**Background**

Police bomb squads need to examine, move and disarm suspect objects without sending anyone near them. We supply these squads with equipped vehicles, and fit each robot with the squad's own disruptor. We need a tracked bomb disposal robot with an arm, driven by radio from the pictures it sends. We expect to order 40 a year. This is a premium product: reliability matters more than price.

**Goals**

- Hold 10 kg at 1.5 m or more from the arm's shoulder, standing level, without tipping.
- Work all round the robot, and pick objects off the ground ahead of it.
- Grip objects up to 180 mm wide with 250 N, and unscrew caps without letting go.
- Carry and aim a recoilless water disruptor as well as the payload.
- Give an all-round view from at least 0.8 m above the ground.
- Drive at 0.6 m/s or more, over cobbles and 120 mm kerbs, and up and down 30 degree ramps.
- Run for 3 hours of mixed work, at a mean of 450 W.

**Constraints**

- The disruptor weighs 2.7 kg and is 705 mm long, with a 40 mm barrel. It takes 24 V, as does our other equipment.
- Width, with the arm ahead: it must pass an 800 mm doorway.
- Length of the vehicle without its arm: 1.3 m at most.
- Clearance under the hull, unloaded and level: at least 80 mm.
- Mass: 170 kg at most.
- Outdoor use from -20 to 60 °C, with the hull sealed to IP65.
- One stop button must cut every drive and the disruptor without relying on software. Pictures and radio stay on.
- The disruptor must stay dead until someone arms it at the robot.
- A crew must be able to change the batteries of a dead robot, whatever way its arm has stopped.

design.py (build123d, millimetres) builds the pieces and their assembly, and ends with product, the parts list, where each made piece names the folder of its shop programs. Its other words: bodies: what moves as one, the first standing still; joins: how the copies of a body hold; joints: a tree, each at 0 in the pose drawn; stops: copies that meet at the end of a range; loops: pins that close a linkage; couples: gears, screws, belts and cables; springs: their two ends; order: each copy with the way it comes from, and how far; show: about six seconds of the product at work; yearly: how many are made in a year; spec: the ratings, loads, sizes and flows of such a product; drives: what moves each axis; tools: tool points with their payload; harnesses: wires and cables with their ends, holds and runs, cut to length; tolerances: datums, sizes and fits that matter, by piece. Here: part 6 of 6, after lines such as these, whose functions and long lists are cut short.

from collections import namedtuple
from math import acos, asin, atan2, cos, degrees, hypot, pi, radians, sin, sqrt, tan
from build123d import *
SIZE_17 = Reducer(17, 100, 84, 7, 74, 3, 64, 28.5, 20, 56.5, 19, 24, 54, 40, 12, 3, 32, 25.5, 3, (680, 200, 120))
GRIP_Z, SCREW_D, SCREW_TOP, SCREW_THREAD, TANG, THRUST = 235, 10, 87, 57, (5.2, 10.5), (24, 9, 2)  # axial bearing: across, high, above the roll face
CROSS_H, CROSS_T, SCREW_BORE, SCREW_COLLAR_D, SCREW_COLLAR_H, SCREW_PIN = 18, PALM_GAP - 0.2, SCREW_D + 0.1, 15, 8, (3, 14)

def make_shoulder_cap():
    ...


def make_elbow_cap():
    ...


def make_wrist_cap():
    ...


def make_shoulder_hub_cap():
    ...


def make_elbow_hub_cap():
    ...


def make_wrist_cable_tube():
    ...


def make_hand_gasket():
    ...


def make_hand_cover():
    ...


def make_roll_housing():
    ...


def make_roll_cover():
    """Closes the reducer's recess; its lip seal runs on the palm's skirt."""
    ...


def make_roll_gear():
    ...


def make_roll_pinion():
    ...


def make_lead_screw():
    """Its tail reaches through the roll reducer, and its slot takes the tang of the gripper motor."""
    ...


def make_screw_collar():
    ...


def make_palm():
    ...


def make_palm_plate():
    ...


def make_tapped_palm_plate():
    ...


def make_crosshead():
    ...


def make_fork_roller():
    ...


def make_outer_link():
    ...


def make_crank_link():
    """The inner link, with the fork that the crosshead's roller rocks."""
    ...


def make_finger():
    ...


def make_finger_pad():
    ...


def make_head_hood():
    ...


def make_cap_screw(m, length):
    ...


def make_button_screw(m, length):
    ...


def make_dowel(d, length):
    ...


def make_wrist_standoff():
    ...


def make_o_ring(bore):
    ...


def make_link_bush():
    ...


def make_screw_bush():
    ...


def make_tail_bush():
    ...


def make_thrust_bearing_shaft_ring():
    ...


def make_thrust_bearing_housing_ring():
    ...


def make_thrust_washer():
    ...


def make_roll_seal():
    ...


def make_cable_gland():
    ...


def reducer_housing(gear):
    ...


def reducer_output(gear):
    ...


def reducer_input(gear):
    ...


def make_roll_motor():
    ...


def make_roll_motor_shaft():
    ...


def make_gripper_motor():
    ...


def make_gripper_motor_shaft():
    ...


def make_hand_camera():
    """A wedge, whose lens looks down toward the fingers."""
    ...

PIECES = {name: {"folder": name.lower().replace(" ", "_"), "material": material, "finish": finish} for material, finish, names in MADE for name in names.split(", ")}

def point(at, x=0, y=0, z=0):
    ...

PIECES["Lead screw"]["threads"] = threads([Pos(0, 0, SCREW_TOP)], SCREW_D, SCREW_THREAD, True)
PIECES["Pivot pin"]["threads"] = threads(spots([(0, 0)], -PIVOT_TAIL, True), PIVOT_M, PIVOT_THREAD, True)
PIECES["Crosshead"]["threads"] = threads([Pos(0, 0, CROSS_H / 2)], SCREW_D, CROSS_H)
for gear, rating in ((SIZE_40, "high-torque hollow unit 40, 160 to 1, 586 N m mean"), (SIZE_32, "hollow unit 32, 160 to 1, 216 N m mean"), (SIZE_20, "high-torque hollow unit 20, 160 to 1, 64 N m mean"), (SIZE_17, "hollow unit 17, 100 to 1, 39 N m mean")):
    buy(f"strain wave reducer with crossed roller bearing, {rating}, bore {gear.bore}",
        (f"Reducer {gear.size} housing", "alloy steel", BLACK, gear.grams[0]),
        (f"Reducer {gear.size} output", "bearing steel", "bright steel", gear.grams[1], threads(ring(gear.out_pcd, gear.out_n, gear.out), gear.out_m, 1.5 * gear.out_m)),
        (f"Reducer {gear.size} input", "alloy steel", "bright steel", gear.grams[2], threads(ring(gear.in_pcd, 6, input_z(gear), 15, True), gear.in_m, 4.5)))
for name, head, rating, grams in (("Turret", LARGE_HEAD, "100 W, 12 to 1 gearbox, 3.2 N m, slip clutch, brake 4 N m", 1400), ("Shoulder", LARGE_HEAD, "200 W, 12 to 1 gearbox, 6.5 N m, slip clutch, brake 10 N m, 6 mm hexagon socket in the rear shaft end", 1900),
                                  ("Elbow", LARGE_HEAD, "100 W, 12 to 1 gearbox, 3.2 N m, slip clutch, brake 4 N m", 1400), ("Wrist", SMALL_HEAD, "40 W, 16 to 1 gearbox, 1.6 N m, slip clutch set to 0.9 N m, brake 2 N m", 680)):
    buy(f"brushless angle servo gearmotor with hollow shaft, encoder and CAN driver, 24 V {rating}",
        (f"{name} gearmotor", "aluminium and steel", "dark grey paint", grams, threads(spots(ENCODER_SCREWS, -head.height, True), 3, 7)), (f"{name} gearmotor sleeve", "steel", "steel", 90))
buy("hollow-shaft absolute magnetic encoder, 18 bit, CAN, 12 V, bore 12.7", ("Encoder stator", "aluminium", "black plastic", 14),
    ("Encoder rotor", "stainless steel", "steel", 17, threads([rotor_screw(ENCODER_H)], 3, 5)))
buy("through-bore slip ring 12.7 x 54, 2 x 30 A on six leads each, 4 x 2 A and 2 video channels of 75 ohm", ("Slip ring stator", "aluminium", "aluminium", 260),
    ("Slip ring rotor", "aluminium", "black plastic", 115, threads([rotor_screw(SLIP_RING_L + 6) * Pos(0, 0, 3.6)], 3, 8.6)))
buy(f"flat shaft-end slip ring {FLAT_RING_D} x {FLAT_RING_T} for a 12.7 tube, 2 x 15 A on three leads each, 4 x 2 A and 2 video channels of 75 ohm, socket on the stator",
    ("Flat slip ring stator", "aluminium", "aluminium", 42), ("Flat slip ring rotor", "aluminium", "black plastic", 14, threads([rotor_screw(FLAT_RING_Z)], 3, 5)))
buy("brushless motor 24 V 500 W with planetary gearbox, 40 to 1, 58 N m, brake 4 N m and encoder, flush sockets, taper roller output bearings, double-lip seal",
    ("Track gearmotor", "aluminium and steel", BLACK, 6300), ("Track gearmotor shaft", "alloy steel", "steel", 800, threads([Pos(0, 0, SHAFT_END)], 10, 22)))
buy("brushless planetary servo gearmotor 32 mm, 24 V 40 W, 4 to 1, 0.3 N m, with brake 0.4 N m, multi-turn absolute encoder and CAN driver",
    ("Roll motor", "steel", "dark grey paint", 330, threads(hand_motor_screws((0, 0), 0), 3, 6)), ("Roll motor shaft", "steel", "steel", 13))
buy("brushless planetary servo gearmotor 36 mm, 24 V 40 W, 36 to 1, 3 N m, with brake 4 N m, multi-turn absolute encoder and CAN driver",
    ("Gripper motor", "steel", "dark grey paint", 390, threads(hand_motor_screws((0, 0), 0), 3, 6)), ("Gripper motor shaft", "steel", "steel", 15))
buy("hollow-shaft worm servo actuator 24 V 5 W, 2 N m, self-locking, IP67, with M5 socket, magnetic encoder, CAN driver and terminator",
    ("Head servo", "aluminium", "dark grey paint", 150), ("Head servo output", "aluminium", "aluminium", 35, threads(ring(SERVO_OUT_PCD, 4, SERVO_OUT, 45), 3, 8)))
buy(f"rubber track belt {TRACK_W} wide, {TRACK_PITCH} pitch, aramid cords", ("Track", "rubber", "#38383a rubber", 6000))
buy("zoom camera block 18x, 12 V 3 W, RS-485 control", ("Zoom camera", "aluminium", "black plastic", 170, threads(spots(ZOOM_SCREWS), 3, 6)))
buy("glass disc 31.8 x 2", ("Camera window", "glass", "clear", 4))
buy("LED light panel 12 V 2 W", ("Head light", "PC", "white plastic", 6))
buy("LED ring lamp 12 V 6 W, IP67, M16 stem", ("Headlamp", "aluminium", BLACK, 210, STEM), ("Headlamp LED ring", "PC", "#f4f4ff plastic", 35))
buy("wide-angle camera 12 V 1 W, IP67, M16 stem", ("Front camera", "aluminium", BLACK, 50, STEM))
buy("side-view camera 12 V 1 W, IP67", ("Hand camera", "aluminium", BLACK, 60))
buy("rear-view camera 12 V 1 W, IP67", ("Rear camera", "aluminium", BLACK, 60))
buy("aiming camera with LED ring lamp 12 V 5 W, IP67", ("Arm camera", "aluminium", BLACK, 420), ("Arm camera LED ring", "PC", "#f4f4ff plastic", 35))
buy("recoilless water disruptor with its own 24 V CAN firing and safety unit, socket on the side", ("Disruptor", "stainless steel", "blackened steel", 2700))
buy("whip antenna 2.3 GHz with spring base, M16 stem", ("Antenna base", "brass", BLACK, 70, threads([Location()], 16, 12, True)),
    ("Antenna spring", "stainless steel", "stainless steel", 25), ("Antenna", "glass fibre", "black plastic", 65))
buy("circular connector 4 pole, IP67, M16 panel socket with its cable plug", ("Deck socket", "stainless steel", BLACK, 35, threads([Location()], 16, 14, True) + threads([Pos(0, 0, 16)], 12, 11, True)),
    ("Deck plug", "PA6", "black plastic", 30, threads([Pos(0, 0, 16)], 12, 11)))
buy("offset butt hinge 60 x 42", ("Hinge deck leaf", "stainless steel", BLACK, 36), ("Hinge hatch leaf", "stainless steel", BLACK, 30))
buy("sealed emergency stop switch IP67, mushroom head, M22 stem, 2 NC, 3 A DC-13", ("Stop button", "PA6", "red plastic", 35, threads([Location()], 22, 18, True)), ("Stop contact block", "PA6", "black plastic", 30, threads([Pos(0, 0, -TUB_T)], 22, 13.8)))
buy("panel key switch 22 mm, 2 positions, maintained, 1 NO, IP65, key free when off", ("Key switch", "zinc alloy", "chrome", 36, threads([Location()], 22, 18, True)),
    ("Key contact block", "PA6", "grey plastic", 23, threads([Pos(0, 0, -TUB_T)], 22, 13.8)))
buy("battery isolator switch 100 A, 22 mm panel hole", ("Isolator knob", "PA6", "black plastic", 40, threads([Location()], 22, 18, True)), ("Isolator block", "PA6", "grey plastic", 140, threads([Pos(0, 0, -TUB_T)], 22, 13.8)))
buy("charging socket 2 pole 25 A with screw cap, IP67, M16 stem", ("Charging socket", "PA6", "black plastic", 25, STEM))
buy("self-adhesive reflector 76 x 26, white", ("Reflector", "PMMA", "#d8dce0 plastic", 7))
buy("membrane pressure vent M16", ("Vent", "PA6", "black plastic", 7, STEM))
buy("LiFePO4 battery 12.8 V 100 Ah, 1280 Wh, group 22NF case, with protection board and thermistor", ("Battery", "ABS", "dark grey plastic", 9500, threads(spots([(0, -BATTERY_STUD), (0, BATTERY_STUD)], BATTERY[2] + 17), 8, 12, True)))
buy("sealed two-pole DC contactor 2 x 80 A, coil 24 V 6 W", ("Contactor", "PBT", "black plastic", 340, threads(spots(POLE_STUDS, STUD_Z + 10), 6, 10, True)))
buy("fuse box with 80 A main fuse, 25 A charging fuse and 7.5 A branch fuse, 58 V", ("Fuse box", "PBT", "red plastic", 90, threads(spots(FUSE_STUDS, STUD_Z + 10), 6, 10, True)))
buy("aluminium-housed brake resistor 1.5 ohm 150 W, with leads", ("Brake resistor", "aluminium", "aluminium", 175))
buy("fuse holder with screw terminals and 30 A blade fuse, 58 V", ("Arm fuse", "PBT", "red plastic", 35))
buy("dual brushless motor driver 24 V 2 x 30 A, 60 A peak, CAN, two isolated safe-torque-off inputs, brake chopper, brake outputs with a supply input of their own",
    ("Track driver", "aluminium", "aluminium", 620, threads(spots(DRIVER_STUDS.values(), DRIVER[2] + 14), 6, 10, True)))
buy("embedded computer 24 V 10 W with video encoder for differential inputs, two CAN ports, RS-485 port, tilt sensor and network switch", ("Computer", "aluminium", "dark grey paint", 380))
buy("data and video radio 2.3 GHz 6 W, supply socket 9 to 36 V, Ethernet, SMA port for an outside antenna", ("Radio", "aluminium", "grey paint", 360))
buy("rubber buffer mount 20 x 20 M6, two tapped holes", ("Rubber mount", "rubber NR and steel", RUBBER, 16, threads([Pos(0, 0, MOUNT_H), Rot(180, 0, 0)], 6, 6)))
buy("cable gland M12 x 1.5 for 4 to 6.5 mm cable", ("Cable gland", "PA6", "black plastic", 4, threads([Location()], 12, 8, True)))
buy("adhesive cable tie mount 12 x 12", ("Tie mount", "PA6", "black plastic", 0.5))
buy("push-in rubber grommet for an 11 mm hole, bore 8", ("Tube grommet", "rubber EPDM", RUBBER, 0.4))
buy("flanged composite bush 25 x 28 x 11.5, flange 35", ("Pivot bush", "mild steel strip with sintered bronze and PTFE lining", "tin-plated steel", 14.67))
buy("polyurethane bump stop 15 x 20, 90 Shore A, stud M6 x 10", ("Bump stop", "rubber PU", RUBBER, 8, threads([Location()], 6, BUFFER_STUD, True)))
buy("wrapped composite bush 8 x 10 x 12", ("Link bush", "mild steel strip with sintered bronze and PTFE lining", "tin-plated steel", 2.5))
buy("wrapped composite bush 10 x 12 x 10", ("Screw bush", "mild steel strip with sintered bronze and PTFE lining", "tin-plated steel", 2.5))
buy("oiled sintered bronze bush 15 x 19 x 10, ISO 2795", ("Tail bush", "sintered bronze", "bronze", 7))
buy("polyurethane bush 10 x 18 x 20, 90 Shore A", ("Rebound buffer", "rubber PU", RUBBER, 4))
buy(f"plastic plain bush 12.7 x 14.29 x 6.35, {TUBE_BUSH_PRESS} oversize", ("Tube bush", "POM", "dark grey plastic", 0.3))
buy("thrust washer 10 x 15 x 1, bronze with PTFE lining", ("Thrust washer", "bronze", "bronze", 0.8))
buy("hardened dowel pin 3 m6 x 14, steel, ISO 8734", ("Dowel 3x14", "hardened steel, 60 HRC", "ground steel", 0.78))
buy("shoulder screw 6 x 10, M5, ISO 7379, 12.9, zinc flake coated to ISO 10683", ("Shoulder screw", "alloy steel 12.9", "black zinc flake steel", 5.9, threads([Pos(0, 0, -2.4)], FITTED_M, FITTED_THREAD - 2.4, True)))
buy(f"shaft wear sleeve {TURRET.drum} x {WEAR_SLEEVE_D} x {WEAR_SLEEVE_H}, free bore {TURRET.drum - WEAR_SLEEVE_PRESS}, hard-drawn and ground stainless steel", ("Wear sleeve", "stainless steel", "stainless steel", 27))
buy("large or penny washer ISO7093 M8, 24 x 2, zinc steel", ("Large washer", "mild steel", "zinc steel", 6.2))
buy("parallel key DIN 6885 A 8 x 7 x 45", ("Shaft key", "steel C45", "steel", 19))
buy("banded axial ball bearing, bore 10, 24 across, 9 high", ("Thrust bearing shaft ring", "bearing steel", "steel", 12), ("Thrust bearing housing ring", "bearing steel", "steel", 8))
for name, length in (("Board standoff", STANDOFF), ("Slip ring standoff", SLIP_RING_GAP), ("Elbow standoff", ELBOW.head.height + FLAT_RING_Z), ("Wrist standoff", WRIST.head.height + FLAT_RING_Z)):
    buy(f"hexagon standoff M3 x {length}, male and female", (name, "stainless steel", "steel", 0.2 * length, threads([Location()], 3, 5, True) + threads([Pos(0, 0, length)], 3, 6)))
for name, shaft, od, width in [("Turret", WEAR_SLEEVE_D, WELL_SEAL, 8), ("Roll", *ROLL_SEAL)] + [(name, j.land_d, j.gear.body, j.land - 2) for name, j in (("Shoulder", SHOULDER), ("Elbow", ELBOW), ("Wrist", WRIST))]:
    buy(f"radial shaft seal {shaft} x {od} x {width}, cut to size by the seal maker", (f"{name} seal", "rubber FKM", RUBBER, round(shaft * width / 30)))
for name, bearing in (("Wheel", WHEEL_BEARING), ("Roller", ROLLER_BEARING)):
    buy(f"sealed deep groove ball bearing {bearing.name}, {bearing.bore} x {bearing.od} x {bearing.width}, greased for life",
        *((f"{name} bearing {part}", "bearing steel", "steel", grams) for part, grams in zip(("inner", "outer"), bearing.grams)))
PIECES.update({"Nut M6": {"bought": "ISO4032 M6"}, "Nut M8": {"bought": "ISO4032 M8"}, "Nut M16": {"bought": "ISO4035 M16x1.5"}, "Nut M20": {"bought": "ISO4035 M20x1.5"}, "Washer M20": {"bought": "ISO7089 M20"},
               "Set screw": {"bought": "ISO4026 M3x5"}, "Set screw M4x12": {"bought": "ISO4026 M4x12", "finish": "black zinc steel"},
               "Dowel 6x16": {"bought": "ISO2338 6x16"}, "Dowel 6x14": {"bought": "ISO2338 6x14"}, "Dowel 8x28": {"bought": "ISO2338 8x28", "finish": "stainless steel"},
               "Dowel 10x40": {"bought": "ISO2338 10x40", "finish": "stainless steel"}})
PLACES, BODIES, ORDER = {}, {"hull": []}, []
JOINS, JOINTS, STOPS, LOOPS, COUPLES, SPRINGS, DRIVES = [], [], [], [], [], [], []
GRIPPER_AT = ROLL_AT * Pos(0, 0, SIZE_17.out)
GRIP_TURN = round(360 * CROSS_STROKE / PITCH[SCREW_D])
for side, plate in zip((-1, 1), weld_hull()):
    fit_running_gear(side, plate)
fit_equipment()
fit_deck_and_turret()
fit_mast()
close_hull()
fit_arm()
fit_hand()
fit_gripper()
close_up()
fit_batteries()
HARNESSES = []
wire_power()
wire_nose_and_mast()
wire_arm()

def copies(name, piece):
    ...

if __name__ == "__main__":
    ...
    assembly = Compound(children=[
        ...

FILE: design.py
        *copies("Wrist cable tube", make_wrist_cable_tube()),  # Wrist cable tube
        *copies("Wrist standoff", make_wrist_standoff()),  # Wrist standoff

        *copies("Cable gland", make_cable_gland()),  # Cable gland
        *copies("Gripper motor", make_gripper_motor()),  # Gripper motor
        *copies("Gripper motor shaft", make_gripper_motor_shaft()),  # Gripper motor shaft
        *copies("Cap screw M3x16", make_cap_screw(3, 16)),  # Cap screw M3x16
        *copies("Roll motor", make_roll_motor()),  # Roll motor
        *copies("Roll motor shaft", make_roll_motor_shaft()),  # Roll motor shaft
        *copies("Roll pinion", make_roll_pinion()),  # Roll pinion
        *copies("Roll housing", make_roll_housing()),  # Roll housing
        *copies("Cap screw M4x35", make_cap_screw(4, 35)),  # Cap screw M4x35
        *copies("Reducer 17 housing", reducer_housing(SIZE_17)),  # Reducer 17 housing
        *copies("Reducer 17 output", reducer_output(SIZE_17)),  # Reducer 17 output
        *copies("Reducer 17 input", reducer_input(SIZE_17)),  # Reducer 17 input
        *copies("Roll gear", make_roll_gear()),  # Roll gear
        *copies("Tail bush", make_tail_bush()),  # Tail bush
        *copies("Roll cover", make_roll_cover()),  # Roll cover
        *copies("Button screw M3x14", make_button_screw(3, 14)),  # Button screw M3x14
        *copies("Roll seal", make_roll_seal()),  # Roll seal
        *copies("Hand camera", make_hand_camera()),  # Hand camera
        *copies("Lead screw", make_lead_screw()),  # Lead screw
        *copies("Thrust bearing housing ring", make_thrust_bearing_housing_ring()),  # Thrust bearing housing ring
        *copies("Thrust bearing shaft ring", make_thrust_bearing_shaft_ring()),  # Thrust bearing shaft ring
        *copies("O-ring 10x1.5", make_o_ring(10)),  # O-ring 10x1.5
        *copies("Palm", make_palm()),  # Palm
        *copies("Screw bush", make_screw_bush()),  # Screw bush
        *copies("Thrust washer", make_thrust_washer()),  # Thrust washer
        *copies("Screw collar", make_screw_collar()),  # Screw collar
        *copies("Dowel 3x14", make_dowel(*SCREW_PIN)),  # Dowel 3x14
        *copies("Crosshead", make_crosshead()),  # Crosshead
        *copies("Fork roller", make_fork_roller()),  # Fork roller
        *copies("Dowel 6x14", make_dowel(6, 14)),  # Dowel 6x14
        *copies("Crank link", make_crank_link()),  # Crank link
        *copies("Link bush", make_link_bush()),  # Link bush
        *copies("Outer link", make_outer_link()),  # Outer link
        *copies("Tapped palm plate", make_tapped_palm_plate()),  # Tapped palm plate
        *copies("Palm plate", make_palm_plate()),  # Palm plate
        *copies("Button screw M5x30", make_button_screw(5, 30)),  # Button screw M5x30
        *copies("Dowel 8x28", make_dowel(8, 28)),  # Dowel 8x28
        *copies("Finger", make_finger()),  # Finger
        *copies("Finger pad", make_finger_pad()),  # Finger pad
        *copies("Shoulder cap", make_shoulder_cap()),  # Shoulder cap
        *copies("O-ring 162x1.5", make_o_ring(162)),  # O-ring 162x1.5
        *copies("Shoulder hub cap", make_shoulder_hub_cap()),  # Shoulder hub cap
        *copies("O-ring 123x1.5", make_o_ring(123)),  # O-ring 123x1.5
        *copies("Elbow cap", make_elbow_cap()),  # Elbow cap
        *copies("O-ring 145x1.5", make_o_ring(145)),  # O-ring 145x1.5
        *copies("Elbow hub cap", make_elbow_hub_cap()),  # Elbow hub cap
        *copies("O-ring 105x1.5", make_o_ring(105)),  # O-ring 105x1.5
        *copies("Wrist cap", make_wrist_cap()),  # Wrist cap
        *copies("O-ring 91x1.5", make_o_ring(91)),  # O-ring 91x1.5
        *copies("Hand gasket", make_hand_gasket()),  # Hand gasket
        *copies("Hand cover", make_hand_cover()),  # Hand cover
        *copies("Head hood", make_head_hood()),  # Head hood
    ])

product = {
    "name": "Tracked bomb disposal robot",
    "yearly": 40,
    "pieces": PIECES,
    "bodies": BODIES,
    "joins": JOINS,
    "joints": JOINTS,
    "stops": STOPS,
    "loops": LOOPS,
    "couples": COUPLES,
    "springs": SPRINGS,
    "drives": DRIVES,
    "tools": [{"on": "Finger pad-1", "at": point(GRIPPER_AT, z=GRIP_Z), "payload_kg": 10}],
    "harnesses": HARNESSES,
    "order": ORDER,
    "tolerances": {"together": [["Turret housing", "Turret lid"]]},
    "show": [
        {"light": True, "seconds": 0.4},
        {"move": {"left track": 360, "right track": 360, "pan": 70, "tilt": -20}, "seconds": 1.2},
        {"move": {"turret": -25, "shoulder": -8, "elbow": -32, "wrist": -150, "pan": -15, "grip": GRIP_TURN}, "seconds": 1.6},
        {"move": {"shoulder": -33, "elbow": -52, "wrist": -171, "roll": 90, "tilt": -30}, "seconds": 1.2},
        {"move": {"grip": GRIP_TURN // 2}, "seconds": 0.6},
        {"move": {"turret": 60, "shoulder": 5, "elbow": -45, "wrist": -150, "pan": 45, "tilt": 0}, "seconds": 1.6},
    ],
    "spec": {"grams": 170000, "volts": 24, "watts": 450, "run_hours": 3, "ip": 65, "use": "vehicle, outdoor", "celsius": [-20, 60]},
}
